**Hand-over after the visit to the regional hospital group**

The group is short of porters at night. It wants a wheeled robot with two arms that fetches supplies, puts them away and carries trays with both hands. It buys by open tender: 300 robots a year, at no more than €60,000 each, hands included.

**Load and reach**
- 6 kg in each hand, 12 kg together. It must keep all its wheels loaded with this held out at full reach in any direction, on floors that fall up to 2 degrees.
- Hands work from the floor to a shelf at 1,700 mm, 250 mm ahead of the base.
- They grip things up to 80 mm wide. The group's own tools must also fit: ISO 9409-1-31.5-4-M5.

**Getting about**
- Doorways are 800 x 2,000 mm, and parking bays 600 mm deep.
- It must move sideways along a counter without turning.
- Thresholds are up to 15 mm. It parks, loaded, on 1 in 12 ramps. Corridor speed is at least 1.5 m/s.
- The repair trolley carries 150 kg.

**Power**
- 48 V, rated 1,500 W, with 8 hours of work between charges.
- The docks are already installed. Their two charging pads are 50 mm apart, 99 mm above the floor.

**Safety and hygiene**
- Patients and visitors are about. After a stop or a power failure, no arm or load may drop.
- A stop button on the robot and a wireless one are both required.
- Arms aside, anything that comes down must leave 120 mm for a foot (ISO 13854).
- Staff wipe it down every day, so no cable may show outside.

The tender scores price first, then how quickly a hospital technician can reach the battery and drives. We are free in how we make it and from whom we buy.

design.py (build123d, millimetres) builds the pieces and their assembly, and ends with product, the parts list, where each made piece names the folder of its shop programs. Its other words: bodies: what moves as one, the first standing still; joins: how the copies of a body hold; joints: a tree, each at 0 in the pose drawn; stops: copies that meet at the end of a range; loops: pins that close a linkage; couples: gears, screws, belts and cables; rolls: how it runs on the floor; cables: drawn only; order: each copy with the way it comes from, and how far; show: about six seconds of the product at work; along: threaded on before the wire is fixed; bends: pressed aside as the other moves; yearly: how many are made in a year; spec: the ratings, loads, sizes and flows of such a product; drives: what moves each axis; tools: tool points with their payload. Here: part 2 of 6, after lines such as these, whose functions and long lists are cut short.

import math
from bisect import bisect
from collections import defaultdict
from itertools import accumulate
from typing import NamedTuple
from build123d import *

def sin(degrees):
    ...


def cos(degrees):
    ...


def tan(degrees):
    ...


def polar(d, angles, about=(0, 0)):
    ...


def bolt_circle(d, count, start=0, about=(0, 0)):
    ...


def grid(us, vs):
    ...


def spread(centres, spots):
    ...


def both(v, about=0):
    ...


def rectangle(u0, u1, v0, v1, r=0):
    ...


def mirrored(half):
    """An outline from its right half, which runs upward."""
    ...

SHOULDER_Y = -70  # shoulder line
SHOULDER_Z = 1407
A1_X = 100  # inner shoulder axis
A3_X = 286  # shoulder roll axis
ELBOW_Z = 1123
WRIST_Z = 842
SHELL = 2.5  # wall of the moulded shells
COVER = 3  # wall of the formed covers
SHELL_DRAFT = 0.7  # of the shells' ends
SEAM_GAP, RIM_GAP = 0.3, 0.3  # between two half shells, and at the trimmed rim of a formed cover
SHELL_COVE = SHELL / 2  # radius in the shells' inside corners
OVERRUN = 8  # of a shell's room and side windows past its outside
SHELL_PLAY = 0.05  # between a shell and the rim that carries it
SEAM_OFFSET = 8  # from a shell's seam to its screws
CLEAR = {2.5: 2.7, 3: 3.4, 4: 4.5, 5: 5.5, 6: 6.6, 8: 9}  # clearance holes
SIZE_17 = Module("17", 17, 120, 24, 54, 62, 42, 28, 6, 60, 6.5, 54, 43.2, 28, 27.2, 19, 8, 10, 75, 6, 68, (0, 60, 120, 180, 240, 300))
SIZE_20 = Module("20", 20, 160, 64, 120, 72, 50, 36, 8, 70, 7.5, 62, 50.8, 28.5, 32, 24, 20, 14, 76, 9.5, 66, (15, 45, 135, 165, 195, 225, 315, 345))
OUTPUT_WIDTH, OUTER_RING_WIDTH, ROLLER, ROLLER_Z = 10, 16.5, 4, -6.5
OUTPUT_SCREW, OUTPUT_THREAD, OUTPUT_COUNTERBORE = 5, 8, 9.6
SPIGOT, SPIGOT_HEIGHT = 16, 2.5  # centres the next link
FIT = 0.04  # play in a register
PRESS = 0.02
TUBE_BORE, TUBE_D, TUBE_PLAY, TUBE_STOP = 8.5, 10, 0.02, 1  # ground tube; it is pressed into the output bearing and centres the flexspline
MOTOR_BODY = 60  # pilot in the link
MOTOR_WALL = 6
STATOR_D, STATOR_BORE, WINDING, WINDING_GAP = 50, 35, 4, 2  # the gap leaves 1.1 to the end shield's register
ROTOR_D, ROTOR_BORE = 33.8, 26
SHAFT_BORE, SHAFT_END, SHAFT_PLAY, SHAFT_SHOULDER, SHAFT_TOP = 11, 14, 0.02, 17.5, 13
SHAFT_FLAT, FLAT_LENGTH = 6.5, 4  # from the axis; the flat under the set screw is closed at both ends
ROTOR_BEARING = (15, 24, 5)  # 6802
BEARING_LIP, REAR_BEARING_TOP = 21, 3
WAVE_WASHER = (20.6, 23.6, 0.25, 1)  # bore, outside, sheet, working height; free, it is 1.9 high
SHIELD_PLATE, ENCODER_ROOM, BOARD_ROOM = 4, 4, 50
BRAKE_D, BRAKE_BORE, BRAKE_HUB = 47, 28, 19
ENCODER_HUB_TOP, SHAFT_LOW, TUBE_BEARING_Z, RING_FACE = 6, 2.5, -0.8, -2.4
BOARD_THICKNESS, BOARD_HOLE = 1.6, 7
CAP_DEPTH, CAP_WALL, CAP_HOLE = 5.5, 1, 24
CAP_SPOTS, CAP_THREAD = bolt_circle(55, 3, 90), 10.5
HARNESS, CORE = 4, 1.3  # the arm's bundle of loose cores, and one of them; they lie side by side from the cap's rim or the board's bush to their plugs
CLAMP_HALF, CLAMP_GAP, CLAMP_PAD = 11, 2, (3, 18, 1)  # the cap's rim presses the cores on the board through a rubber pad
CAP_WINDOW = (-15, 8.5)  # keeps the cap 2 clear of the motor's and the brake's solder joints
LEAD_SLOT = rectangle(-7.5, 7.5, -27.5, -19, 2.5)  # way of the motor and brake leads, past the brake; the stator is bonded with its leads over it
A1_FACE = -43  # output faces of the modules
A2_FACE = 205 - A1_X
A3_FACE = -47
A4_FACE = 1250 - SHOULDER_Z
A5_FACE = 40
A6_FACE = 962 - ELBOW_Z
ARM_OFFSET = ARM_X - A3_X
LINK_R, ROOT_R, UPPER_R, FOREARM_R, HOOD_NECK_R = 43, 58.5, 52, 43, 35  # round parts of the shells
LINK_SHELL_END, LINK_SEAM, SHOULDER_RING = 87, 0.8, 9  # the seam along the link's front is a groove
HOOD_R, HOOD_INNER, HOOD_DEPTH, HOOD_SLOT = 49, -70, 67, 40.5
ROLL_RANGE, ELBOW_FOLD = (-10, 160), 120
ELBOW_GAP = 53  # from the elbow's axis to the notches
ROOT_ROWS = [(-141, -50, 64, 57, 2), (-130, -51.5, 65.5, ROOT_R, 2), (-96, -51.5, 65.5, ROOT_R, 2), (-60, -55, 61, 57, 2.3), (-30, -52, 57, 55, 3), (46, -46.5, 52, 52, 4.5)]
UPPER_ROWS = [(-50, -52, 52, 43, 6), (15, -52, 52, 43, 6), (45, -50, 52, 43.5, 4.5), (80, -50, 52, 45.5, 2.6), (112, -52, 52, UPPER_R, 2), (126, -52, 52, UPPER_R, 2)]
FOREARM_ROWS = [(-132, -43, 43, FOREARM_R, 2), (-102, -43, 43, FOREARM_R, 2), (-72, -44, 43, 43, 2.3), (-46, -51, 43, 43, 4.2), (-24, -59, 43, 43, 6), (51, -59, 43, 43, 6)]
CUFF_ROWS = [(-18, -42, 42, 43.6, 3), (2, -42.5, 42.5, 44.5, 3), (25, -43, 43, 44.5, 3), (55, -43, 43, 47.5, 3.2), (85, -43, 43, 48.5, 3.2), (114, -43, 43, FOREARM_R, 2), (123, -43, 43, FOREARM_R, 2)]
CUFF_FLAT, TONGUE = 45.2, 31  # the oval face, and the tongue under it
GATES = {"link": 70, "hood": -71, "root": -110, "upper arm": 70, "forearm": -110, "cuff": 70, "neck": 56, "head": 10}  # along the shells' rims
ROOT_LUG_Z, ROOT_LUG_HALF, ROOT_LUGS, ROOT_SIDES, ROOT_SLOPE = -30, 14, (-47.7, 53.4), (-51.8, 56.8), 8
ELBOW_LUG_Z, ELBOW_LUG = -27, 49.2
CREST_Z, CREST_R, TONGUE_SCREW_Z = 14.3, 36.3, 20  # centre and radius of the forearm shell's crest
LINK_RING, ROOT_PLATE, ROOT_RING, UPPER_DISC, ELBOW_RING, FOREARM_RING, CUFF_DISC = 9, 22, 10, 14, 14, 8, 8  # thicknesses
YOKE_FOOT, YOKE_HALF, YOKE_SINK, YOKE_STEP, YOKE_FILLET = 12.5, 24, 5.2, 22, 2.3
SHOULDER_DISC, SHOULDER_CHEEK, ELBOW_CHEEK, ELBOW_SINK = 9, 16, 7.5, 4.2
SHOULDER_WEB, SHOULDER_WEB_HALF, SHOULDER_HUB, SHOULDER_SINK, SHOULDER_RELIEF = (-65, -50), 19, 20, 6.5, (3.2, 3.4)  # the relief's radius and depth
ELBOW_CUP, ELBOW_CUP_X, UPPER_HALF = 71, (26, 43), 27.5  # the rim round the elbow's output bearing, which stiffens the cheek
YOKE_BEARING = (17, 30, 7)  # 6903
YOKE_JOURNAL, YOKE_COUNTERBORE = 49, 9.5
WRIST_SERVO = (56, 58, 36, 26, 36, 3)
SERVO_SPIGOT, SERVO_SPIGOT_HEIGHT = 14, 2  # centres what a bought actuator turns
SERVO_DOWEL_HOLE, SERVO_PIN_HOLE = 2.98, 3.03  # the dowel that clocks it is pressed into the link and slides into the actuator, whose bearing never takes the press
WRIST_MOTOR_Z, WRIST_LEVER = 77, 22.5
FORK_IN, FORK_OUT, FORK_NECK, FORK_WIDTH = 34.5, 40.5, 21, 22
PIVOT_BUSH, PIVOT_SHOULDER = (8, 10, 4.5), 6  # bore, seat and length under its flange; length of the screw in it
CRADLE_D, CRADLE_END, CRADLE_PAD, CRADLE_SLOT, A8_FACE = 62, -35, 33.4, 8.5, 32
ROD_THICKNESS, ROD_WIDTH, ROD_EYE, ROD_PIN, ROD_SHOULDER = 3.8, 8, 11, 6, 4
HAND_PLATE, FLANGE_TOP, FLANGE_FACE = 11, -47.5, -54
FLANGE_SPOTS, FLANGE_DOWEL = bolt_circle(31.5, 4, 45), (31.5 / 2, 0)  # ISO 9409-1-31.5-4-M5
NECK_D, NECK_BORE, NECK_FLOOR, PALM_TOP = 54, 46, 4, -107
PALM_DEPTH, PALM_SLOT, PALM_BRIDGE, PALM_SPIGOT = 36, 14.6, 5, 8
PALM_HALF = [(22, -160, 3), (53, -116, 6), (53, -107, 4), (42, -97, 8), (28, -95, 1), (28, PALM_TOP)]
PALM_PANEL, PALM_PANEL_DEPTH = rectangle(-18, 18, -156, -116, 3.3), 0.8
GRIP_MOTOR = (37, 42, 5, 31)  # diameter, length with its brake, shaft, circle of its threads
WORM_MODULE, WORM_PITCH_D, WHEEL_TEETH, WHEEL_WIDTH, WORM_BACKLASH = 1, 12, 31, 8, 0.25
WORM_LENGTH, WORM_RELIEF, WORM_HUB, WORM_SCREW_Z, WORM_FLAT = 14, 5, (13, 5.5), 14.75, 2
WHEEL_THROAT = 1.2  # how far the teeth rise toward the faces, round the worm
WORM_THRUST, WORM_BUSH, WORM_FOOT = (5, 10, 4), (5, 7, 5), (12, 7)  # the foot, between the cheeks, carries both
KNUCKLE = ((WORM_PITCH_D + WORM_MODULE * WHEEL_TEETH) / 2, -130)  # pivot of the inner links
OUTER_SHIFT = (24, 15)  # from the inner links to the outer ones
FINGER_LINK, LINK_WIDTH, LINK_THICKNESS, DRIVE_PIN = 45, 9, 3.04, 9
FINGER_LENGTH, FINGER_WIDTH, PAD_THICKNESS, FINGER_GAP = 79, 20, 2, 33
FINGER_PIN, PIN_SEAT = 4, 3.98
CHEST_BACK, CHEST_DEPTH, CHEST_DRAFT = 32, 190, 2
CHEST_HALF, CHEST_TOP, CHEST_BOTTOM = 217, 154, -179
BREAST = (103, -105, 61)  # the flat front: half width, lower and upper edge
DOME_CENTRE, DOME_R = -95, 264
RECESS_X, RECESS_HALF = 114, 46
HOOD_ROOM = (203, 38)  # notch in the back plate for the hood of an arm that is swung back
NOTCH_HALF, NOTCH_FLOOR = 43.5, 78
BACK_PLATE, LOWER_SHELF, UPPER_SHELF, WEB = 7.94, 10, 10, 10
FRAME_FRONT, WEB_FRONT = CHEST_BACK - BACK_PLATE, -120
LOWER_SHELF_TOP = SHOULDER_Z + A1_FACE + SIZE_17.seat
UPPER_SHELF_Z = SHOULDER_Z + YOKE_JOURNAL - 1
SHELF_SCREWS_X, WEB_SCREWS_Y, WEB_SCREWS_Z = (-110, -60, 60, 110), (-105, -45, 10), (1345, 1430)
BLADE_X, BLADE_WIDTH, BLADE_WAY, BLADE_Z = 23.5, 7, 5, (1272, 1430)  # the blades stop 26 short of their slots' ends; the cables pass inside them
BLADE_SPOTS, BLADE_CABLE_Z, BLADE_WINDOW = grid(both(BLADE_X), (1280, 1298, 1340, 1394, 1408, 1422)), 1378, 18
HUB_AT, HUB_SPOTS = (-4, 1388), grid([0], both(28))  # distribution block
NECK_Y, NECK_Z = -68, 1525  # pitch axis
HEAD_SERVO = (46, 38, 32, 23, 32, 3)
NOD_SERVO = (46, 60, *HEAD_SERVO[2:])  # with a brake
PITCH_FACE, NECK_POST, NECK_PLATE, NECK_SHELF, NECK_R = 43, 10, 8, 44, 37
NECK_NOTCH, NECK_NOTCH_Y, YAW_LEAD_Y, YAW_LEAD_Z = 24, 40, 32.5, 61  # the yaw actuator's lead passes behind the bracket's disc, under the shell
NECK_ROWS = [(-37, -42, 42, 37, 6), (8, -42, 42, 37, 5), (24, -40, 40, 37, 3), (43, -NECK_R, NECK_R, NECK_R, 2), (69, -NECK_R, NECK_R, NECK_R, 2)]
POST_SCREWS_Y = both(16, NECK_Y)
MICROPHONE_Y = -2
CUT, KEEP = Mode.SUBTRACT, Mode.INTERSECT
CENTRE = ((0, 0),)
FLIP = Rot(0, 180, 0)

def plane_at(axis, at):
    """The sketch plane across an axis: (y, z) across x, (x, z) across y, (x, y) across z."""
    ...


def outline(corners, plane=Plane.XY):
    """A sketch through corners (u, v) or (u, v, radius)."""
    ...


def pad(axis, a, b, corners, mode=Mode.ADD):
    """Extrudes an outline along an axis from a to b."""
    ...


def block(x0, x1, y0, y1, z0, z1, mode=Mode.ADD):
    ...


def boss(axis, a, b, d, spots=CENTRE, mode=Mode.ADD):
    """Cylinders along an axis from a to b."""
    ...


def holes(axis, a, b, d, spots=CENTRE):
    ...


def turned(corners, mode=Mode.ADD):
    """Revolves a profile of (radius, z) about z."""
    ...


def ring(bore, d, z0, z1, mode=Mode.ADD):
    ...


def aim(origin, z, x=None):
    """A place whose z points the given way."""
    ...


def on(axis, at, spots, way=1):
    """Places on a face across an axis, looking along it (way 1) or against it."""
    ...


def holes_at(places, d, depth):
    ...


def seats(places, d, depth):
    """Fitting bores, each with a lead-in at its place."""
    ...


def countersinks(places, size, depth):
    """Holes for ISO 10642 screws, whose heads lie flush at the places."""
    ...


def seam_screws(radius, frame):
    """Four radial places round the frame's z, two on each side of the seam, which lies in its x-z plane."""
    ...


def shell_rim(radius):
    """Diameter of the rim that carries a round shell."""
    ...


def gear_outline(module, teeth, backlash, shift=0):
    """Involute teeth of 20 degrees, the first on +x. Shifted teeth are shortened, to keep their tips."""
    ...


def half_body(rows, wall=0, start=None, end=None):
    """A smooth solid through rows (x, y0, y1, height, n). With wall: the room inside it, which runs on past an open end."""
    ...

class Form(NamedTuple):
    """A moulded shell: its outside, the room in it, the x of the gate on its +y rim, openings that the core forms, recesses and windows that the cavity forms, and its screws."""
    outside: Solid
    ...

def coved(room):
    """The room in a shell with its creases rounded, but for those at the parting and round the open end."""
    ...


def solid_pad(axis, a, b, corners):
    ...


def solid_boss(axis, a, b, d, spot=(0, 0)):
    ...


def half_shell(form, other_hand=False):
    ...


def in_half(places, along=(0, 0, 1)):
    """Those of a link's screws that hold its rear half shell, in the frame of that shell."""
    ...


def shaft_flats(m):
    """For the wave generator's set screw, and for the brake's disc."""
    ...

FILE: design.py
def make_rotor_shaft(m):
    bore, end, journal, shoulder, seat = SHAFT_BORE / 2, (SHAFT_END - SHAFT_PLAY) / 2, ROTOR_BEARING[0] / 2 + 0.005, SHAFT_SHOULDER / 2, ROTOR_BORE / 2 - 0.02
    top, front, magnets, rear, low = m.back + SHAFT_TOP, m.back - MOTOR_WALL, m.stack_top + 2, m.shield + REAR_BEARING_TOP, m.brake_back + SHAFT_LOW
    with BuildPart() as shaft:
        turned([(bore, top), (end - 0.4, top), (end, top - 0.4), (end, m.back + 0.5), (journal - 0.2, m.back + 0.5), (journal, m.back + 0.3), (journal, front), (shoulder, front),
                (shoulder, magnets + 1.5), (seat + 1, magnets + 1.5), (seat + 1, magnets), (seat, magnets), (seat, rear + 1.4), (seat - 0.4, rear + 1), (shoulder, rear + 1),
                (shoulder, rear), (journal, rear), (journal, m.shield - SHIELD_PLATE - 0.3), (journal - 0.2, m.shield - SHIELD_PLATE - 0.5),
                (end, m.shield - SHIELD_PLATE - 0.5), (end, low + 0.4), (end - 0.4, low), (bore, low)])
        for z0, z1 in shaft_flats(m):
            block(SHAFT_FLAT, SHAFT_END, -5, 5, z0, z1, CUT)
    return shaft.part


def tube_outside(m):
    """Radius and z, from the pressed end to the end that passes the seal."""
    pressed, r, low = (TUBE_D + PRESS) / 2, (TUBE_D - TUBE_PLAY) / 2, m.brake_back + RING_FACE
    return [(pressed, -TUBE_STOP), (pressed, 0.5 - OUTPUT_WIDTH), (r, 0.3 - OUTPUT_WIDTH), (r, low + 0.6), (r - 0.2, low)]


def make_cable_tube(m):
    outside = tube_outside(m)
    with BuildPart() as tube:
        turned([*outside, (TUBE_BORE / 2, outside[-1][1]), (TUBE_BORE / 2, -TUBE_STOP)])
    return tube.part


def make_end_shield(m):
    """The rear bearing slides in its seat, on the wave washer."""
    r, nose, bearing, brake, lip = MOTOR_BODY / 2 - 0.1, STATOR_D / 2, (ROTOR_BEARING[1] + PRESS) / 2, BRAKE_D / 2 + 0.025, BEARING_LIP / 2
    top, floor, step, low = REAR_BEARING_TOP, REAR_BEARING_TOP - ROTOR_BEARING[2] - WAVE_WASHER[3], m.brake_back - m.shield + 1, m.board - m.shield
    with BuildPart() as shield:
        turned([(lip, floor), (bearing, floor), (bearing, top - 0.3), (bearing + 0.3, top), (15, top), (15, 0.9), (nose - 0.3, 0.9), (nose, 0.6), (nose, 0), (r, 0), (r, low),
                (BOARD_ROOM / 2, low), (BOARD_ROOM / 2, step), (brake + 0.4, step), (brake, step + 0.4), (brake, -SHIELD_PLATE), (lip, -SHIELD_PLATE)])
        holes("z", low, 0, CLEAR[2.5], CAP_SPOTS)
        pad("z", low, 1, LEAD_SLOT, CUT)
    return shield.part


def make_drive_board():
    with BuildPart() as board:
        ring(BOARD_HOLE, MOTOR_BODY - 0.2, 0, BOARD_THICKNESS)
        holes("z", 0, BOARD_THICKNESS, CLEAR[2.5], CAP_SPOTS)
    return board.part


def make_module_cap():
    r, room = MOTOR_BODY / 2 - 0.1, BOARD_ROOM / 2
    with BuildPart() as cap:
        turned([(room, 0), (r, 0), (r, CAP_DEPTH - 2.6), (room + 0.1, CAP_DEPTH - 2.6), (room + 0.1, CAP_DEPTH - 0.5), (room - 0.4, CAP_DEPTH), (CAP_HOLE / 2, CAP_DEPTH),
                (CAP_HOLE / 2, CAP_DEPTH - CAP_WALL), (room - 1, CAP_DEPTH - CAP_WALL), (room - 1, 2), (room, 1)])
        holes("z", 0, CAP_DEPTH, CLEAR[2.5], CAP_SPOTS)
        pad("x", room - 5, r, rectangle(-CLAMP_HALF, CLAMP_HALF, -2, CLAMP_GAP, 1.7), CUT)
        pad("y", -r, 8 - room, rectangle(*CAP_WINDOW, -3, CAP_DEPTH - CAP_WALL, 2.4), CUT)
    return cap.part


def make_board_bush():
    """Slit; the board's hole closes it on the cores."""
    bore, r = HARNESS / 2, BOARD_HOLE / 2 + 0.1
    with BuildPart() as bush:
        turned([(bore, -BOARD_THICKNESS - 0.4, 0.5), (r - 0.3, -BOARD_THICKNESS - 0.4), (r, -BOARD_THICKNESS), (r, 0), (r + 0.9, 0), (r + 0.9, 1), (bore, 1, 0.8)])
    return bush.part


def output_holes(m, face, depth, sink=0):
    """A link's holes for a module's output; face is the module's place. Screw heads lie sink below the link's far side."""
    at = lambda spots, z=depth: [face * Pos(*s, z) for s in spots]
    seats([face * FLIP], SPIGOT, depth)
    holes_at(at(m.output_spots), CLEAR[OUTPUT_SCREW], depth)
    holes_at(at([m.dowel_spot]), 3.1, depth)
    if sink:
        holes_at(at(m.output_spots), OUTPUT_COUNTERBORE, sink)


def mount_holes(m, face, depth):
    """A link's seat for a module's housing."""
    seats([face * Pos(0, 0, m.seat)], MOTOR_BODY, depth)
    holes_at([face * Pos(*s, m.seat) for s in m.mount_spots], CLEAR[3] if m.size == 20 else 3, depth)


# ---------------------------------------------------------------- Arm: places of the modules and shell screws in their links
A1_IN_YOKE = aim((0, 0, A1_FACE), (0, 0, 1), (-1, 0, 0))
A2_IN_YOKE = aim((A2_FACE, 0, 0), (1, 0, 0), (0, 1, 0))
A2_IN_SHOULDER = Pos(A1_X - A3_X, 0, 0) * A2_IN_YOKE
A3_IN_ROOT = aim((0, A3_FACE, 0), (0, -1, 0), (1, 0, 0))
A4_IN_ROOT = aim((ARM_OFFSET, 0, A4_FACE), (0, 0, -1), (1, 0, 0))
A4_IN_UPPER = Pos(-ARM_OFFSET, 0, SHOULDER_Z - ELBOW_Z) * A4_IN_ROOT
A5_IN_FOREARM = aim((A5_FACE, 0, 0), (1, 0, 0), (0, 0, -1))
A6_IN_FOREARM = aim((0, 0, A6_FACE), (0, 0, -1), (0, 1, 0))
A6_IN_CUFF = Pos(0, 0, ELBOW_Z - WRIST_Z) * A6_IN_FOREARM
A8_IN_HAND = aim((A8_FACE, 0, 0), (1, 0, 0), (0, 0, 1))
CLOCKING = {"shoulder swing": 180, "shoulder pitch": 0, "shoulder roll": 180, "arm twist": 60, "elbow": 180, "forearm twist": 90}  # of the motor housings: it turns each board's cable to its way
CLAMP_PLACE = Pos(BOARD_ROOM / 2 + CLAMP_PAD[0] / 2 + 0.2, 0, CLAMP_GAP - CLAMP_PAD[2])
SLEEVE_D, SLEEVE_LENGTH, SHOULDER_SLEEVE, ELBOW_SLEEVE = 7.3, 10, (-34, -59.7, 0), (28.5, 0, 73)
LINK_SCREWS_X = A2_FACE + SIZE_20.seat - LINK_RING / 2
HOOD_SCREWS_X = HOOD_INNER - 4.5
ROOT_SCREWS_Z = A4_FACE - SIZE_17.seat + ROOT_RING / 2
UPPER_SCREWS_Z = A4_IN_UPPER.position.Z - UPPER_DISC + 4.5
FOREARM_SCREWS_Z = A6_FACE - SIZE_17.seat + FOREARM_RING / 2
CUFF_SCREWS_Z = A6_IN_CUFF.position.Z - CUFF_DISC / 2
FORK_CLIP = aim((-35, 0, A6_IN_CUFF.position.Z - CUFF_DISC), (0, 0, -1), (1, 0, 0))
LINK_SCREWS = seam_screws(LINK_R, aim((LINK_SCREWS_X, 0, 0), (1, 0, 0), (0, 0, 1)))
HOOD_SCREWS = [*seam_screws(HOOD_NECK_R, aim((HOOD_SCREWS_X, 0, 0), (1, 0, 0), (0, 0, 1))), *[aim((HOOD_SCREWS_X, y, 0), (0, y, 0)) for y in both(HOOD_NECK_R)]]
ROOT_SCREWS = [*seam_screws(ROOT_R, Pos(ARM_OFFSET, 0, ROOT_SCREWS_Z)), *[aim((x, y, ROOT_LUG_Z), (x, 0, abs(x) * tan(ROOT_SLOPE))) for x, y in grid(ROOT_SIDES, both(SEAM_OFFSET))]]
UPPER_SCREWS = [*seam_screws(UPPER_R, Pos(0, 0, UPPER_SCREWS_Z)), *on("x", UPPER_R - SEAM_OFFSET * tan(1.2), grid(both(SEAM_OFFSET), [ELBOW_LUG_Z]))]
CREST = aim((A5_FACE + SIZE_17.seat - ELBOW_RING / 2, 0, CREST_Z), (1, 0, 0), (0, 0, 1))
FOREARM_SCREWS = [*seam_screws(FOREARM_R, Pos(0, 0, FOREARM_SCREWS_Z)), *seam_screws(CREST_R, CREST)[::3]]
CUFF_SCREWS = seam_screws(FOREARM_R, Pos(0, 0, CUFF_SCREWS_Z))
TONGUE_SCREWS = [aim((0, y, TONGUE_SCREW_Z), (0, y, 0)) for y in both(CUFF_ROWS[2][3])]
SHELL_THREAD = 10.5  # from a shell's outside to the floor of its screw's thread


# ---------------------------------------------------------------- Arm shells
def link_form():
    def capsule(r, end):
        with BuildPart() as half:
            revolve(outline([(-r, 0), (end, 0), (end, r), (-r, r, r - 0.5)]), Axis.X, 180)
        return half.part
    room = YOKE_HALF + 2
    feet = solid_pad("y", *both(LINK_R + OVERRUN), [(-room, -room, room - 0.1), (YOKE_STEP + 3, -room, 3), (YOKE_STEP + 4.5, 0), (YOKE_STEP + 3, room, 3), (-room, room, room - 0.1)])
    seam = solid_pad("x", -LINK_R, LINK_SHELL_END + 2, [(0, LINK_R - LINK_SEAM), (2, LINK_R - LINK_SEAM + 2), (-2, LINK_R - LINK_SEAM + 2)])
    return Form(capsule(LINK_R, LINK_SHELL_END), capsule(LINK_R - SHELL, LINK_SHELL_END + OVERRUN), GATES["link"], (feet,), (seam,), in_half(LINK_SCREWS, (1, 0, 0)))


def hood_form():
    def pillow(wall):
        r = HOOD_R - wall
        with BuildPart() as cap:
            extrude(outline([(HOOD_INNER + wall, -r, 40 - wall), (r, -r, r - 0.5), (r, r, r - 0.5), (HOOD_INNER + wall, r, 40 - wall)]), HOOD_DEPTH - wall, taper=1)
            fillet(cap.edges().group_by(Axis.Z)[-1], 18 - wall)
            revolve(outline(rectangle(HOOD_INNER - 10 - OVERRUN * bool(wall), HOOD_INNER + 25, 0, HOOD_NECK_R - wall)), Axis.X, 180)
        return cap.part
    slot = solid_pad("y", *both(HOOD_R + OVERRUN), [(HOOD_INNER + 7, -1), (HOOD_R + OVERRUN, -1), (HOOD_R + OVERRUN, HOOD_SLOT), (HOOD_INNER + 10, HOOD_SLOT, 5)])
    return Form(pillow(0), pillow(SHELL), GATES["hood"], (slot,), screws=in_half(HOOD_SCREWS, (1, 0, 0)))


def root_form():
    def cheek_room(wall):
        """Where the hood's cheek sweeps."""
        r, inner, outer = HOOD_R + 1 + wall, 180 + ROLL_RANGE[0], ROLL_RANGE[1]
        corner = (inner + outer) / 2
        apex = polar(2 * r / cos((inner - outer) / 2), [corner])[0]
        ends = [(apex[0] + 110 * cos(a), apex[1] + 110 * sin(a)) for a in (inner + 90, outer - 90)]
        with BuildPart() as room:
            extrude(outline([(*apex, r), ends[0], (90, ends[0][1]), (90, ends[1][1]), ends[1]], plane_at("z", HOOD_SLOT - 1 - wall)), 30, dir=(0, 0, 1), taper=-2)
            if not wall:
                fillet(room.edges().group_by(Axis.Z)[0].filter_by_position(Axis.X, -2 * r, 0), SHELL_COVE)
        return room.part
    shape = dict(end=(46, "z"))
    off = SHELL_PLAY + (ROOT_LUG_HALF + 1) * tan(SHELL_DRAFT)  # the lands lie on the lugs of the arm root
    lands = [extrude(outline(rectangle(*both(5, ROOT_LUG_Z), x + math.copysign(off, x), 1.2 * x), plane_at("z", -1)), 36, dir=(0, 0, 1), taper=-SHELL_DRAFT, mode=Mode.PRIVATE) for x in ROOT_LUGS]
    return Form(half_body(ROOT_ROWS, **shape) - cheek_room(0), coved(half_body(ROOT_ROWS, SHELL, **shape) - cheek_room(SHELL)) - lands, GATES["root"],
                recesses=(solid_boss("z", HOOD_SLOT - 3 * SHELL, HOOD_SLOT + 1, SIZE_20.body + 3),), screws=in_half(ROOT_SCREWS))


def elbow_notch(way, wall):
    """What the other link sweeps: the upper arm (way 1) gives up its inner half, the forearm (way -1) its outer half."""
    slope = tan(ELBOW_FOLD - 90)

    def plan(z):
        far, x, y = -way * 80, way * (ELBOW_GAP + slope * z + wall * math.hypot(1, slope)), way * (0.5 + wall + z * tan(SHELL_DRAFT))
        return outline([(far, far), (x, far), (x, y, SHELL_COVE + wall), (far, y)], plane_at("z", z))
    with BuildPart() as notch:
        loft([plan(-1), plan(60)], ruled=True)
    return notch.part


def upper_arm_form():
    shape = dict(start=(50, "y"))
    vent = solid_pad("z", -1, 60, rectangle(-34, 23, 12, 18, 2))
    return Form(half_body(UPPER_ROWS, **shape) - elbow_notch(1, 0), coved(half_body(UPPER_ROWS, SHELL, **shape) - elbow_notch(1, SHELL)), GATES["upper arm"],
                (solid_boss("y", -UPPER_R - OVERRUN, 6, 77),), (vent,), in_half(UPPER_SCREWS))


def forearm_form():
    shape = dict(end=(51, "y"))
    return Form(half_body(FOREARM_ROWS, **shape) - elbow_notch(-1, 0), coved(half_body(FOREARM_ROWS, SHELL, **shape) - elbow_notch(-1, SHELL)), GATES["forearm"],
                (solid_boss("y", -6, FOREARM_R + OVERRUN, 77),), screws=in_half(FOREARM_SCREWS))


def cuff_form():
    flat = lambda wall: solid_pad("z", CUFF_FLAT - wall, 60, rectangle(-30, 140, -60, 60))
    t = TONGUE / 2
    arches = extrude(outline([(-24, -46), (39, -46), (35, -t, 24), (-16.5, -t, 12), (-16.5, t, 12), (35, t, 24), (39, 46), (-24, 46)], plane_at("z", 48)), 49, dir=(0, 0, -1), taper=SHELL_DRAFT, mode=Mode.PRIVATE)
    land = solid_boss("z", FORK_OUT + SHELL_PLAY, CUFF_FLAT, 9, (TONGUE_SCREW_Z, 0))  # lies on the fork's cheek
    heel = solid_pad("x", CUFF_ROWS[0][0] - OVERRUN + 1, 38.2, mirrored([(FOREARM_R - SHELL + 1, -1), (FOREARM_R - SHELL - 2, 20)]))  # the mould shuts on it under the arches
    return Form(half_body(CUFF_ROWS) - flat(0), half_body(CUFF_ROWS, SHELL) - flat(SHELL) - land, GATES["cuff"], (heel,), (arches, solid_boss("z", -1, 48, 8)), in_half(CUFF_SCREWS + TONGUE_SCREWS))


def make_link_shell():
    return half_shell(link_form())


def make_shoulder_hood():
    return half_shell(hood_form())


def make_root_shell(other_hand):
    return half_shell(root_form(), other_hand)


def make_upper_arm_shell(other_hand):
    return half_shell(upper_arm_form(), other_hand)


def make_forearm_shell(other_hand):
    return half_shell(forearm_form(), other_hand)


def make_cuff_shell():
    return half_shell(cuff_form())


def trim_ring_part(bore, d, width, skirt=0, skirts=()):
    """Closes the gap at a twist joint. It is bonded on the drive inside it and comes away with that; one with skirts has holes for the key of the drive's screws."""
    b, r = bore / 2 + 0.05, d / 2
    with BuildPart() as trim:
        turned([(b, 0), (r - 0.8, 0), (r, 0.8), (r, width - 0.8), (r - 0.8, width), (b, width)])
        for z0, z1 in skirts:
            ring(skirt - 4, skirt, z0, z1)
        if skirts:
            holes("z", 0, width, 3.2, SIZE_17.mount_spots)
    return trim.part


def make_arm_trim_ring():
    return trim_ring_part(SIZE_17.body, 106, 6, 97.5, [(-9, 0)])


def make_forearm_trim_ring():
    return trim_ring_part(SIZE_17.body, 82, 11, 76, [(-7, 0), (11, 17)])


def make_shoulder_ring():
    return trim_ring_part(SIZE_20.body, 84, SHOULDER_RING)


def make_collar():
    return trim_ring_part(HEAD_SERVO[0], 2 * NECK_R, 15)

# ---------------------------------------------------------------- Arm links
def make_shoulder_yoke():
    """Each foot runs on to the ring as a strap that fills the shell over or under the motor. 6 kg held out stress the straps to 60 MPa, and load the 6903 with 1 kN."""
    seat, foot, r, w = A2_FACE + SIZE_20.seat, A1_FACE + YOKE_FOOT, shell_rim(LINK_R) / 2, YOKE_HALF
    with BuildPart() as yoke:
        for way in (1, -1):
            pad("z", way * foot, way * A1_FACE, [(-w, -w, w - 0.1), (seat, -w), (seat, w), (-w, w, w - 0.1)])
        boss("x", seat - LINK_RING, seat, 2 * LINK_R - 2)
        revolve(outline([(YOKE_STEP, r, YOKE_FILLET), (seat + 1, r), (seat + 1, 2 * r), (YOKE_STEP, 2 * r)]), Axis.X, mode=CUT)
        boss("z", -A1_FACE, YOKE_JOURNAL, YOKE_BEARING[0] + 2.5)
        boss("z", YOKE_JOURNAL, YOKE_JOURNAL + YOKE_BEARING[2] + 1, YOKE_BEARING[0] - 0.02)
        output_holes(SIZE_17, A1_IN_YOKE, YOKE_FOOT)
        holes("z", foot - YOKE_SINK, foot, YOKE_COUNTERBORE, SIZE_17.output_spots)
        holes("z", -foot, YOKE_JOURNAL, YOKE_COUNTERBORE + 0.2, SIZE_17.output_spots)  # for the counterbore, the screws and their driver
        pad("x", -w, 0, rectangle(-4, 4, foot - 4, 0, 2.4), CUT)  # cable groove
        mount_holes(SIZE_20, A2_IN_YOKE, LINK_RING)
        holes_at(LINK_SCREWS, 3, SHELL_THREAD)
    return yoke.part


def make_shoulder_bracket():
    """A solid hub, whose face rises as a ramp into the web. The web fills the room between the hood and the root shell's sweep."""
    face, cheek, (back, web), w, r = A2_IN_SHOULDER.position.X, A3_FACE - SHOULDER_CHEEK, SHOULDER_WEB, SHOULDER_WEB_HALF, shell_rim(HOOD_NECK_R) / 2
    hub, (cove, deep) = face + SHOULDER_HUB, SHOULDER_RELIEF
    with BuildPart() as bracket:
        pad("y", cheek, -33, [(back, -w), (-49, -w, 10), (-31, -30, 10), (30, -30, 29.9), (30, 30, 29.9), (-31, 30, 10), (-49, w, 10), (back, w)])
        with BuildSketch(plane_at("x", back)) as knee:
            Circle(r)
            with Locations((-21, 0)):
                Rectangle(42, 2 * w)
            fillet([v for v in knee.vertices() if -40 < v.X < -20], 8)
        extrude(amount=web - back)
        boss("x", face, back, 2 * r)
        pad("z", -40, 40, [(face, 40), (face, -40), (back, -40), (back, cheek, 17), (30, cheek), (30, A3_FACE), (-37, A3_FACE, 7.5), (web, -41, 7.5), (-53, -28, 10), (hub, -10, 10), (hub, 40)], KEEP)
        revolve(outline(rectangle(back - 2 * cove, back, r - deep, 2 * r, cove)), Axis.X, mode=CUT)  # a relief groove rounds the web's root
        output_holes(SIZE_20, A2_IN_SHOULDER, web - face, web - face - SHOULDER_DISC)
        output_holes(SIZE_20, A3_IN_ROOT, SHOULDER_CHEEK, SHOULDER_SINK)
        pad("y", cheek, cheek + 7, rectangle(-54, 0, -3.5, 3.5, 3.4), CUT)  # cable groove, and a slot that passes the plug
        pad("y", cheek, -25, rectangle(-54, -38, -3.5, 3.5, 3.4), CUT)
        holes_at(HOOD_SCREWS, 3, SHELL_THREAD)
    return bracket.part


def make_arm_root():
    seat, floor = A3_FACE - SIZE_20.seat, A4_FACE - SIZE_17.seat
    ring_top, back = floor + ROOT_RING, seat + ROOT_PLATE
    side = lambda way, x: [(ARM_OFFSET + way * 50.9, ring_top - 1), (ARM_OFFSET + way * 50.9, ring_top), (ARM_OFFSET + way * 42.5, ring_top + 0.5, 7.9), (ARM_OFFSET + way * 42.5, -60, 20),
                           (x, ROOT_LUG_Z - 8, 8), (x, ROOT_LUG_Z + 5, 8), (way * 39, -4, 8), (way * 39, 39, 38.9)]
    plan = lambda inner, outer: [*side(1, outer), *reversed(side(-1, inner))]
    with BuildPart() as root:
        pad("y", -back, back, plan(-43, 47))
        pad("y", *both(ROOT_LUG_HALF), plan(*ROOT_LUGS))
        block(-60, 60, -back, seat, -18, 40, CUT)
        holes("y", -back, seat, SIZE_20.flange + 2)
        pad("y", -back, back, rectangle(ARM_OFFSET - 31, ARM_OFFSET + 31, ring_top + 0.5, -48, 8), CUT)
        boss("z", floor, ring_top, shell_rim(ROOT_R), [(ARM_OFFSET, 0)])
        holes("z", floor, ring_top, 14, polar(88, (55, 90, 125, 235, 270, 305), (ARM_OFFSET, 0)))
        mount_holes(SIZE_20, A3_IN_ROOT, ROOT_PLATE)
        mount_holes(SIZE_17, A4_IN_ROOT, ROOT_RING + 9)
        holes_at(ROOT_SCREWS, 3, SHELL_THREAD)
    return root.part


def make_upper_arm():
    top, out, r, w, (rim, step) = A4_IN_UPPER.position.Z, A5_FACE + ELBOW_CHEEK, ELBOW_CUP / 2, UPPER_HALF, ELBOW_CUP_X
    with BuildPart() as arm:
        pad("x", 20, step, mirrored([(r, -r, r - 0.1), (r, 22, 30), (w, 52, 30), (w, top)]))
        pad("x", step, out, mirrored([(w, -34, w - 0.1), (w, top)]))
        pad("y", -r, r, [(22, top), (39, top), (39, 70, 20), (out, 38, 20), (out, -r), (rim, -r), (rim, 40, 20), (22, 70, 20)], KEEP)
        pad("x", out, ELBOW_LUG, rectangle(-12, 12, ELBOW_LUG_Z - 4, ELBOW_LUG_Z + 4, 3.9))
        holes("x", 0, A5_FACE, SIZE_17.body + 2)
        boss("z", top - UPPER_DISC, top, shell_rim(UPPER_R))
        holes("z", top - UPPER_DISC, top, 20, polar(70, (90, 135, 225, 270)))
        output_holes(SIZE_17, A4_IN_UPPER, UPPER_DISC)
        output_holes(SIZE_17, A5_IN_FOREARM, ELBOW_CHEEK, ELBOW_SINK)
        pad("x", out - 4.5, out, rectangle(-3.5, 3.5, 0, 84, 3.4), CUT)  # cable groove, and a slot that passes the plug
        pad("x", 0, out, rectangle(-3.5, 3.5, 44, 84, 3.4), CUT)
        holes_at(UPPER_SCREWS, 3, SHELL_THREAD)
    return arm.part


def make_forearm():
    seat, floor, roof, crest = A5_FACE + SIZE_17.seat, A6_FACE - SIZE_17.seat, A6_FACE - SIZE_17.end + 2, shell_rim(CREST_R) / 2
    with BuildPart() as arm:
        boss("z", floor, roof + 8, shell_rim(FOREARM_R))
        block(seat, 50, -50, 50, floor + FOREARM_RING, 0, CUT)
        pad("x", seat - ELBOW_RING, seat, mirrored([(35, roof), (35, -40, 30), (38, -10, 30), (38, 5.7, 37), (24.8, CREST_Z + crest, crest - 0.3)]))
        holes("z", floor, roof, MOTOR_BODY)
        pad("x", -FOREARM_R, seat, rectangle(-7, 7, roof - 8, -46, 5), CUT)  # cable window
        pad("x", -FOREARM_R, -20, rectangle(-CLAMP_HALF - 1, CLAMP_HALF + 1, roof - 13, roof - 1, 5), CUT)
        mount_holes(SIZE_17, A5_IN_FOREARM, ELBOW_RING)
        mount_holes(SIZE_17, A6_IN_FOREARM * Rot(0, 0, CLOCKING["forearm twist"]), FOREARM_RING + 2)
        holes_at(FOREARM_SCREWS, 3, SHELL_THREAD)
    return arm.part


# ---------------------------------------------------------------- Wrist
def servo_output_spots(servo):
    return bolt_circle(servo[3], 6, 30)


def servo_case_spots(servo):
    return bolt_circle(servo[4], 4, 45)


def servo_holes(servo, face, depth, sink=0, pilot=None):
    """A link's holes for an actuator's output: pilot, dowel and screws."""
    at = lambda spots: [face * Pos(*s, depth) for s in spots]
    seats([face * FLIP], SERVO_SPIGOT + FIT, pilot or depth)
    holes_at(at([(servo[3] / 2, 0)]), SERVO_DOWEL_HOLE, depth)
    holes_at(at(servo_output_spots(servo)), CLEAR[3], depth)
    if sink:
        holes_at(at(servo_output_spots(servo)), 6, sink)


def make_servo_case(servo):
    d, length, output, _, _, screw = servo
    with BuildPart() as case:
        boss("z", -length, -2, d)
        chamfer(case.edges().filter_by(GeomType.CIRCLE), 0.8)
        holes("z", -12.2, 0, output + 0.2)
        holes("z", -length, 0, 8)
        holes("z", -length, 7 - length, screw, servo_case_spots(servo))
    return case.part


def make_servo_output(servo):
    s, high = SERVO_SPIGOT / 2, SERVO_SPIGOT_HEIGHT
    with BuildPart() as flange:
        turned([(4, -12), (servo[2] / 2, -12), (servo[2] / 2, 0), (s, 0), (s, high - 0.4), (s - 0.4, high), (5, high), (4, high - 1)])
        holes("z", -5, 0, SERVO_PIN_HOLE, [(servo[3] / 2, 0)])
        holes("z", -7, 0, servo[5], servo_output_spots(servo))
    return flange.part


def make_wrist_fork():
    """One cheek carries the roll actuator, and the other the bearing of its crank."""
    top, w = A6_IN_CUFF.position.Z, FORK_WIDTH / 2
    with BuildPart() as fork:
        pad("y", -FORK_OUT, FORK_OUT, [(-w, top), (-w, -w, w - 0.1), (w, -w, w - 0.1), (w, top)])
        pad("y", -FORK_OUT, -FORK_IN, mirrored([(w, WRIST_MOTOR_Z - 40), (w, WRIST_MOTOR_Z - 32, 10), (19, WRIST_MOTOR_Z - 19, 6), (19, WRIST_MOTOR_Z + 16, 4), (w, WRIST_MOTOR_Z + 21, 5), (w, top)]))
        ring(shell_rim(FOREARM_R), 3 * FORK_OUT, top - FORK_NECK, top, CUT)  # where the cuff shell narrows
        pad("x", -w, w, rectangle(-FORK_IN, FORK_IN, -30, top - CUFF_DISC, 6.5), CUT)
        boss("z", top - CUFF_DISC, top, shell_rim(FOREARM_R))
        output_holes(SIZE_17, A6_IN_CUFF, CUFF_DISC)
        for way, spots in ((1, [(0, 0), (0, WRIST_MOTOR_Z)]), (-1, CENTRE)):
            holes("y", way * FORK_IN, way * FORK_OUT, PIVOT_BUSH[1], spots)
            holes("y", way * (FORK_IN + PIVOT_BUSH[2]), way * FORK_OUT, 13, spots)
        countersinks(on("y", -FORK_OUT, bolt_circle(WRIST_SERVO[4], 4, 45, (0, WRIST_MOTOR_Z)), -1), 3, FORK_OUT - FORK_IN)
        holes_at(CUFF_SCREWS + TONGUE_SCREWS, 3, SHELL_THREAD)
        holes_at([FORK_CLIP], 4, CUFF_DISC)
    return fork.part


def make_pivot_bush():
    bore, r, length = PIVOT_BUSH[0] / 2 + 0.025, PIVOT_BUSH[1] / 2 + 0.02, PIVOT_BUSH[2]
    with BuildPart() as bush:
        turned([(bore, -1), (7.5, -1), (7.5, 0), (r, 0), (r, length - 0.8), (r - 0.3, length), (bore + 0.3, length), (bore, length - 0.3)])
    return bush.part


CRANK_THICKNESS = CRADLE_PAD + FORK_IN - WRIST_SERVO[1]


def make_wrist_crank():
    with BuildPart() as crank:
        pad("z", 0, CRANK_THICKNESS, [(-18, -18, 17.9), (10, -18, 10), (WRIST_LEVER + 5, -5, 4), (WRIST_LEVER + 5, 5, 4), (10, 18, 10), (-18, 18, 17.9)])
        servo_holes(WRIST_SERVO, Pos(), CRANK_THICKNESS, 3.4, SERVO_SPIGOT_HEIGHT + 0.5)
        holes("z", 0, CRANK_THICKNESS, 5)  # the journal's screw
        holes("z", 0, CRANK_THICKNESS, 4, [(WRIST_LEVER, 0)])
    return crank.part


def make_push_rod():
    with BuildPart() as rod:
        with BuildSketch() as plan:
            add(outline(rectangle(-ROD_WIDTH / 2, ROD_WIDTH / 2, 0, WRIST_MOTOR_Z)))
            with Locations((0, 0), (0, WRIST_MOTOR_Z)):
                Circle(ROD_EYE / 2)
            fillet([v for v in plan.vertices() if 1 < v.Y < WRIST_MOTOR_Z - 1], 8)
        extrude(amount=ROD_THICKNESS)
        holes("z", 0, ROD_THICKNESS, ROD_PIN + 0.03, [(0, 0), (0, WRIST_MOTOR_Z)])
    return rod.part


def make_wrist_cradle():
    floor, mouth = A8_FACE - WRIST_SERVO[1], A8_FACE - 3
    with BuildPart() as cradle:
        boss("x", CRADLE_END, mouth, CRADLE_D)
        pad("x", CRADLE_END, mouth, mirrored([(25.4, -17.5), (CRADLE_PAD, -6), (CRADLE_PAD, 6), (25.4, 17.5)]))
        seats(on("x", mouth, CENTRE), WRIST_SERVO[0] + 0.1, mouth - floor)
        holes("x", CRADLE_END, floor, 12)
        pad("x", CRADLE_END, CRADLE_END + 6, rectangle(-3.5, 3.5, 0, CRADLE_D), CUT)  # cable groove
        holes("x", CRADLE_END, floor, CLEAR[3], servo_case_spots(WRIST_SERVO))
        holes("x", CRADLE_END, CRADLE_END + 4, 6, servo_case_spots(WRIST_SERVO))
        holes("y", -CRADLE_PAD, CRADLE_PAD, 5)
        for way in (1, -1):
            holes("y", way * CRADLE_PAD, way * 25, 4, [(-WRIST_LEVER, 0)])
            pad("x", CRADLE_END, CRADLE_END + CRADLE_SLOT, rectangle(way * (CRADLE_PAD - 2.5), way * (CRADLE_PAD + 3), -1.75, 1.75, 1.7), CUT)
    return cradle.part


def make_tool_flange():
    out = A8_FACE + HAND_PLATE
    with BuildPart() as flange:
        pad("x", A8_FACE, out, [(-27, FLANGE_FACE), (27, FLANGE_FACE), (27, FLANGE_TOP), (22, -20, 30), (22, 22, 21.9), (-22, 22, 21.9), (-22, -20, 30), (-27, FLANGE_TOP)])
        pad("z", FLANGE_FACE, FLANGE_TOP, [(-33, -27, 20), (out, -27), (out, 27), (-33, 27, 20)])
        servo_holes(WRIST_SERVO, A8_IN_HAND, HAND_PLATE, 4)
        pad("x", A8_FACE, out, rectangle(-2.6, 2.6, -42, 0, 2.5), CUT)  # cable slot
        holes("z", FLANGE_FACE, FLANGE_TOP, 5, FLANGE_SPOTS)
        seats(on("z", FLANGE_FACE, CENTRE, -1), 20, FLANGE_TOP - FLANGE_FACE)
        holes("z", FLANGE_FACE, FLANGE_TOP, 5.02, [FLANGE_DOWEL])
    return flange.part


# ---------------------------------------------------------------- Gripper
NECK_SCREWS = [aim((*s, PALM_TOP + PALM_SPIGOT / 2), (*s, 0)) for s in polar(NECK_D, (45, 135, 225, 315))]
MOTOR_SPOTS = polar(GRIP_MOTOR[3], (0, 180))
PALM_PIVOTS = [(way * (KNUCKLE[0] + dx), KNUCKLE[1] + dz) for way in (1, -1) for dx, dz in ((0, 0), OUTER_SHIFT)]
WORM_FOOT_Z = KNUCKLE[1] - WORM_LENGTH / 2 - WORM_THRUST[2]
LEAD_ANGLE = math.degrees(math.atan(WORM_MODULE / WORM_PITCH_D))


def make_gripper_neck():
    r, b = NECK_D / 2, NECK_BORE / 2 + FIT / 2
    with BuildPart() as neck:
        turned([(6, FLANGE_FACE + 3), (9.5, FLANGE_FACE + 3), (9.98, FLANGE_FACE + 2.5), (9.98, FLANGE_FACE), (r, FLANGE_FACE), (r, PALM_TOP), (b + 0.4, PALM_TOP), (b, PALM_TOP + 0.4),
                (b, FLANGE_FACE - NECK_FLOOR), (6, FLANGE_FACE - NECK_FLOOR)])
        holes("z", FLANGE_FACE - NECK_FLOOR, FLANGE_FACE, CLEAR[5], FLANGE_SPOTS)
        holes("z", FLANGE_FACE - NECK_FLOOR, FLANGE_FACE, 4.98, [FLANGE_DOWEL])
        countersinks(NECK_SCREWS, 3, 5)
    return neck.part


def make_palm():
    bridge, foot, s, r = PALM_TOP - PALM_BRIDGE, WORM_FOOT[0] / 2, PALM_SLOT / 2, 5.6
    slot = lambda top: rectangle(-s, s, -170, top, r)
    with BuildPart() as palm:
        pad("y", -PALM_DEPTH / 2, PALM_DEPTH / 2, mirrored(PALM_HALF))
        boss("z", bridge, PALM_TOP, NECK_D)
        boss("z", PALM_TOP, PALM_TOP + PALM_SPIGOT, NECK_BORE)
        holes("z", PALM_TOP, PALM_TOP + PALM_SPIGOT, GRIP_MOTOR[0] + 0.1)
        for way in (1, -1):
            pad("x", way * foot, way * 60, slot(bridge), CUT)
            pad("x", way * 36, way * 60, slot(PALM_TOP + 1.5), CUT)  # room of the outer links
            pad("y", way * (PALM_DEPTH / 2 - PALM_PANEL_DEPTH), way * PALM_DEPTH / 2, PALM_PANEL, CUT)
        pad("x", -foot, foot, rectangle(-s, s, WORM_FOOT_Z, bridge, r), CUT)
        pad("x", -foot, foot, slot(WORM_FOOT_Z - WORM_FOOT[1]), CUT)
        holes("z", WORM_FOOT_Z, PALM_TOP, 15.2)
        holes("z", WORM_FOOT_Z - WORM_FOOT[1] - 1, WORM_FOOT_Z, WORM_BUSH[1])
        countersinks(on("z", bridge, MOTOR_SPOTS, -1), 3, PALM_BRIDGE)
        holes("y", -PALM_DEPTH / 2, PALM_DEPTH / 2, PIN_SEAT, PALM_PIVOTS)
        holes_at(NECK_SCREWS, 3, 9)
    return palm.part


def make_grip_motor_case():
    with BuildPart() as case:
        boss("z", 0, GRIP_MOTOR[1], GRIP_MOTOR[0])
        holes("z", 0, 12.2, GRIP_MOTOR[2] + 0.1)
        holes("z", 0, 6, 3, MOTOR_SPOTS)
    return case.part


def make_grip_motor_shaft():
    with BuildPart() as shaft:
        boss("z", WORM_FOOT_Z - WORM_BUSH[2] - 1 - PALM_TOP, 12, GRIP_MOTOR[2])
        block(-5, -WORM_FLAT, -5, 5, -20, -4, CUT)
    return shaft.part


def make_thrust_washer(on_shaft):
    bore, d, high = WORM_THRUST
    with BuildPart() as washer:
        ring(*((bore + 0.02, d - 0.2, high / 2 + 0.05, high) if on_shaft else (bore + 0.2, d, 0, high / 2 - 0.05)))
    return washer.part


def make_worm():
    lead, tip, root = math.pi * WORM_MODULE, WORM_PITCH_D / 2 + WORM_MODULE, WORM_PITCH_D / 2 - 1.25 * WORM_MODULE
    hub = WORM_LENGTH / 2 + WORM_RELIEF
    half = lambda r: lead / 4 + (r - WORM_PITCH_D / 2) * tan(20)
    groove = outline([(root, -half(root)), (tip + 0.2, -half(tip + 0.2)), (tip + 0.2, half(tip + 0.2)), (root, half(root))], Plane.XZ)
    turn = Solid.sweep(groove, Edge.make_helix(lead, lead, WORM_PITCH_D / 2), is_frenet=True)
    with BuildPart() as worm:
        boss("z", -WORM_LENGTH / 2, WORM_LENGTH / 2, 2 * tip)
        for k in range(-4, 4):
            add(turn.moved(Pos(0, 0, k * lead)), mode=CUT)
        boss("z", WORM_LENGTH / 2, hub, 2 * root - 0.2)
        boss("z", hub, hub + WORM_HUB[1], WORM_HUB[0])
        holes("z", -WORM_LENGTH / 2, hub + WORM_HUB[1], GRIP_MOTOR[2] + 0.02)
        holes("x", 0, tip, 3, [(0, WORM_SCREW_Z)])
    return worm.part


def make_worm_wheel():
    """Throated, so that its teeth wrap the worm and bear on a line."""
    twist = math.degrees(WHEEL_WIDTH / 2 * tan(LEAD_ANGLE) / (WORM_MODULE * WHEEL_TEETH / 2))
    with BuildPart() as wheel:
        loft([Pos(0, 0, k * WHEEL_WIDTH / 2) * Rot(0, 0, k * twist) * gear_outline(WORM_MODULE, WHEEL_TEETH, WORM_BACKLASH, k * k * WHEEL_THROAT) for k in (-1, 0, 1)])
        holes("z", -WHEEL_WIDTH, WHEEL_WIDTH, FINGER_PIN + 0.03)
        holes("z", -WHEEL_WIDTH, WHEEL_WIDTH, PIN_SEAT, polar(2 * DRIVE_PIN, [90]))
    return wheel.part


def make_finger_link():
    w = LINK_WIDTH / 2
    with BuildPart() as link:
        pad("z", 0, LINK_THICKNESS, rectangle(-w, w, -FINGER_LINK - w, w, w))
        holes("z", 0, LINK_THICKNESS, FINGER_PIN + 0.03)
        holes("z", 0, LINK_THICKNESS, PIN_SEAT, [(0, -DRIVE_PIN), (0, -FINGER_LINK)])
    return link.part


PAD_FACE = FINGER_GAP / 2 + PAD_THICKNESS - KNUCKLE[0]  # from the finger's inner pin


def make_finger():
    (dx, dy), w = OUTER_SHIFT, FINGER_WIDTH / 2
    with BuildPart() as finger:
        pad("z", -w, w, [(PAD_FACE, -FINGER_LENGTH), (PAD_FACE + 4, -FINGER_LENGTH, 1.5), (dx + 4.5, -34, 40), (dx + 4.5, dy + 4.5, 4.4), (dx - 4.5, dy + 4.5, 4.4), (dx - 4.5, 4.5, 3.3),
                         (-4.4, 4.5, 4.3), (-4.4, -4, 3), (PAD_FACE, -8)])
        for way in (1, -1):  # the links lie beside the lugs
            pad("z", way * (WHEEL_WIDTH / 2 - 0.1), way * w, rectangle(-10, 40, -8, 30), CUT)
        pad("z", -w, w, [(PAD_FACE + 5, -12, 3.3), (dx, -12, 3.3), (dx, -32, 20), (PAD_FACE + 5, -69, 2.5)], CUT)
        holes("z", -w, w, FINGER_PIN + 0.03, [(0, 0), OUTER_SHIFT])
    return finger.part


def make_finger_pad():
    with BuildPart() as rubber:
        pad("z", 0, PAD_THICKNESS, rectangle(-FINGER_WIDTH / 2, FINGER_WIDTH / 2, -FINGER_LENGTH, -9, 2))
    return rubber.part


# ---------------------------------------------------------------- Chest
def faceted(facets, wall):
    """Trims the part by planes (point, outward normal), each moved in by the wall."""
    for point, normal in facets:
        normal = Vector(normal).normalized()
        split(bisect_by=Plane(Vector(point) - normal * wall, z_dir=normal), keep=Keep.BOTTOM)


def through(a, b, c):
    return a, (Vector(b) - Vector(a)).cross(Vector(c) - Vector(a))


def chest_body(wall):
    (half, low, high), front, t = BREAST, CHEST_DEPTH, tan(CHEST_DRAFT)
    right = [((CHEST_HALF, 0, 0), (1, 0, t)), ((CHEST_HALF, -52, 0), (sin(47), -cos(47), t)), through((half, 0, front), (213, 0, 112), (213, 1, 112)),
             through((half, low, front), (98, -175, 120), (203, -47, 120))]
    middle = [((0, 0, front), (0, 0, 1)), ((0, CHEST_TOP, 0), (0, 1, t)), ((0, CHEST_BOTTOM, 0), (0, -1, t)),
              through((0, high, front), (1, high, front), (0, 150, 118)), through((0, low, front), (0, -175, 120), (1, low, front))]
    left = [((-p[0], p[1], p[2]), (-n[0], n[1], n[2])) for p, n in ((p, tuple(n)) for p, n in right)]
    with BuildPart() as body:
        with Locations((0, DOME_CENTRE)):
            add(dome(wall))
        faceted([*middle, *right, *left], wall)
    return body.part


def dome(wall):
    r, lean, slope = DOME_R - wall, tan(CHEST_DRAFT), 49
    knee = 122 - wall * tan((slope - CHEST_DRAFT) / 2)
    with BuildPart() as crown:
        turned([(0, -20), (r + 20 * lean, -20), (r - knee * lean, knee, 90 - wall), (r - knee * lean - (200 - knee) * tan(slope), 200), (0, 200)])
    return crown.part.rotate(Axis.Z, -90)


CHEST_SCREWS = [*[aim((*s, BACK_PLATE / 2), (s[0], s[1] - DOME_CENTRE, 0)) for s in polar(2 * (DOME_R - BACK_PLATE / 2 * tan(CHEST_DRAFT)), (42, 66, 114, 138), (0, DOME_CENTRE))],
                *on("y", CHEST_BOTTOM + BACK_PLATE / 2 * tan(CHEST_DRAFT), grid(both(70), [BACK_PLATE / 2]), -1)]
NAPE_Y = CHEST_TOP - COVER - BACK_PLATE * tan(CHEST_DRAFT) - SHELL_PLAY
NAPE_SCREWS = on("y", NAPE_Y + COVER, grid(both(28), [BACK_PLATE / 2]))
CHEST = aim((0, CHEST_BACK, SHOULDER_Z), (0, -1, 0), (1, 0, 0))


def formed(outside, room, gap=RIM_GAP):
    with BuildPart() as cover:
        add(outside)
        add(room, mode=CUT)
        split(bisect_by=plane_at("z", gap), keep=Keep.TOP)
    return cover.part


def make_chest_shell():
    room = chest_body(COVER)
    with BuildPart() as shell:
        add(formed(offset(room, COVER, mode=Mode.PRIVATE), room))
        for way in (1, -1):
            pad("z", -1, CHEST_DEPTH + 1, [(way * (RECESS_X - RECESS_HALF), -RECESS_HALF, RECESS_HALF), (way * 240, -RECESS_HALF), (way * 240, RECESS_HALF),
                                           (way * (RECESS_X - RECESS_HALF), RECESS_HALF, RECESS_HALF)], CUT)
        pad("z", -1, CHEST_DEPTH + 1, rectangle(-NOTCH_HALF, NOTCH_HALF, NOTCH_FLOOR, 180, 9), CUT)
        countersinks(CHEST_SCREWS, 3, COVER + 1)
    return shell.part


def make_chest_back():
    edge = chest_body(COVER + SHELL_PLAY).intersect(Face.make_rect(600, 600, plane_at("z", BACK_PLATE))).faces()[0]
    level = lambda spots: [(x, z - SHOULDER_Z) for x, z in spots]
    with BuildPart() as plate:
        extrude(edge, BACK_PLATE, dir=(0, 0, -1))
        holes("z", 0, BACK_PLATE, CLEAR[4], level(BLADE_SPOTS))
        holes("z", 0, BACK_PLATE, CLEAR[5], level([*grid(SHELF_SCREWS_X, (LOWER_SHELF_TOP - LOWER_SHELF / 2, UPPER_SHELF_Z + UPPER_SHELF / 2)), *grid([0], WEB_SCREWS_Z)]))
        for way in both(1):
            pad("z", 0, BACK_PLATE, rectangle(*both(3, way * BLADE_X), *both(BLADE_WINDOW / 2, BLADE_CABLE_Z - SHOULDER_Z), 2.9), CUT)  # cable way, covered by the blade
            pad("z", 0, BACK_PLATE, rectangle(way * HOOD_ROOM[0], way * 2 * CHEST_HALF, *both(HOOD_ROOM[1]), 6), CUT)
        holes_at([*CHEST_SCREWS, *NAPE_SCREWS], 3, SHELL_THREAD + 1)
    return plate.part


def make_nape_cover():
    with BuildPart() as cover:
        pad("z", 0, COVER, rectangle(0.5 - NOTCH_HALF, NOTCH_HALF - 0.5, -40, 2, 2))
        countersinks(on("z", COVER, grid(both(28), [-BACK_PLATE / 2])), 3, COVER)
    return cover.part


def shelf(thickness, half, round_end):
    pad("z", 0, thickness, mirrored([(45, WEB_FRONT, 10), (60, SHOULDER_Y - round_end, 20), (half, SHOULDER_Y - round_end, round_end - 1), (half, FRAME_FRONT)]))
    holes("z", 0, thickness, CLEAR[5], grid([0], WEB_SCREWS_Y))
    holes("y", FRAME_FRONT - 15, FRAME_FRONT, 5, grid(SHELF_SCREWS_X, [thickness / 2]))


def make_lower_shelf():
    with BuildPart() as plate:
        shelf(LOWER_SHELF, A1_X + 39, 39)
        for x in both(A1_X):
            mount_holes(SIZE_17, Pos(x, SHOULDER_Y, LOWER_SHELF - SIZE_17.seat), LOWER_SHELF)
        holes("z", 0, LOWER_SHELF, 30, grid(both(40), [-10]))  # cable ways
    return plate.part


def make_upper_shelf():
    with BuildPart() as plate:
        shelf(UPPER_SHELF, A1_X + 22, 22)
        holes("z", 0, UPPER_SHELF, YOKE_BEARING[1] - 3, grid(both(A1_X), [SHOULDER_Y]))
        seats(on("z", 0, grid(both(A1_X), [SHOULDER_Y]), -1), YOKE_BEARING[1] - PRESS, YOKE_BEARING[2] + 1)
        holes("z", 0, UPPER_SHELF, CLEAR[5], grid([PITCH_FACE + NECK_POST / 2], POST_SCREWS_Y))
        holes("z", UPPER_SHELF - 5.5, UPPER_SHELF, 9.5, grid([0], WEB_SCREWS_Y))
        holes("z", 0, UPPER_SHELF, 3, grid(both(24), [MICROPHONE_Y - 16]))
        holes("z", 0, UPPER_SHELF, 20, [(-52, -40)])  # cable way
    return plate.part


def make_chest_web():
    low, high = LOWER_SHELF_TOP, UPPER_SHELF_Z
    with BuildPart() as web:
        pad("x", -WEB / 2, WEB / 2, rectangle(WEB_FRONT, FRAME_FRONT, low, high))
        pad("x", -WEB / 2, WEB / 2, rectangle(WEB_FRONT + 25, -25, low + 30, high - 30, 15), CUT)
        holes("x", -WEB / 2, WEB / 2, CLEAR[3], spread([HUB_AT], HUB_SPOTS))
        for z, way in ((low, 1), (high, -1)):
            holes("z", z, z + way * 15, 5, grid([0], WEB_SCREWS_Y))
        holes("y", FRAME_FRONT - 15, FRAME_FRONT, 5, grid([0], WEB_SCREWS_Z))
    return web.part

def make_box_unit(x, y, z, thread=0, spots=(), ears=0):
    """A bought unit in a plain case on z = 0: with threads in its base, or with ears that have holes."""
    with BuildPart() as case:
        pad("z", 0, z, rectangle(-x / 2, x / 2, -y / 2, y / 2, 3))
        if ears:
            pad("z", 0, ears, rectangle(-x / 2 - 14, x / 2 + 14, -y / 2 + 3, y / 2 - 3, 3))
            holes("z", 0, ears, CLEAR[thread], spots)
        elif thread:
            holes("z", 0, 2.5 * thread, thread, spots)
    return case.part


def make_microphone_ring():
    with BuildPart() as array:
        boss("z", 0, 6, 46)
        pad("z", 0, 3, rectangle(-29, 29, -21, -11, 4))
        holes("z", 0, 3, CLEAR[3], grid(both(24), [-16]))
        holes("z", 5, 6, 3, bolt_circle(36, 6))
    return array.part


# ---------------------------------------------------------------- Neck and head
NECK_SCREWS_Z = NECK_SHELF + NECK_PLATE / 2
NECK_SHELL_SCREWS = seam_screws(NECK_R, Pos(0, 0, NECK_SCREWS_Z))
HEAD_SCREWS = grid(both(45), both(SEAM_OFFSET))


def make_neck_post():
    foot = UPPER_SHELF_Z + UPPER_SHELF - NECK_Z
    with BuildPart() as post:
        pad("x", 0, NECK_POST, [(-25, foot), (25, foot), (25, foot + 20, 20), (17, -12, 20), (17, 17, 16.9), (-17, 17, 16.9), (-17, -12, 20), (-25, foot + 20, 20)])
        servo_holes(NOD_SERVO, plane_at("x", 0).location, NECK_POST, 3.5)
        holes("z", foot, foot + 15, 5, grid([NECK_POST / 2], both(16)))
    return post.part


def make_neck_bracket():
    face = PITCH_FACE - NOD_SERVO[1]
    with BuildPart() as bracket:
        pad("x", face - NECK_PLATE, face, [(-22, NECK_SHELF), (-22, -22, 21.9), (22, -22, 21.9), (22, NECK_SHELF)])
        boss("z", NECK_SHELF, NECK_SHELF + NECK_PLATE, shell_rim(NECK_R))
        holes("x", face - NECK_PLATE, face, CLEAR[3], servo_case_spots(HEAD_SERVO))
        holes("x", face - NECK_PLATE, face, 10)
        holes("z", NECK_SHELF, NECK_SHELF + NECK_PLATE, CLEAR[3], servo_case_spots(HEAD_SERVO))
        pad("x", face - NECK_PLATE, face, rectangle(-6, 6, 24, NECK_SHELF, 3.3), CUT)  # cable way
        holes("z", NECK_SHELF, NECK_SHELF + NECK_PLATE, 10)
        holes("z", NECK_SHELF, NECK_SHELF + NECK_PLATE, NECK_NOTCH, [(0, NECK_NOTCH_Y)])
        holes_at(NECK_SHELL_SCREWS, 3, SHELL_THREAD)
    return bracket.part


def neck_form():
    shape = dict(start=(37, "y"))
    return Form(half_body(NECK_ROWS, **shape), half_body(NECK_ROWS, SHELL, **shape), GATES["neck"], (solid_boss("y", *both(NECK_ROWS[0][2] + OVERRUN), HEAD_SERVO[0] + 2),), screws=in_half(NECK_SHELL_SCREWS))


def make_neck_shell():
    return half_shell(neck_form())
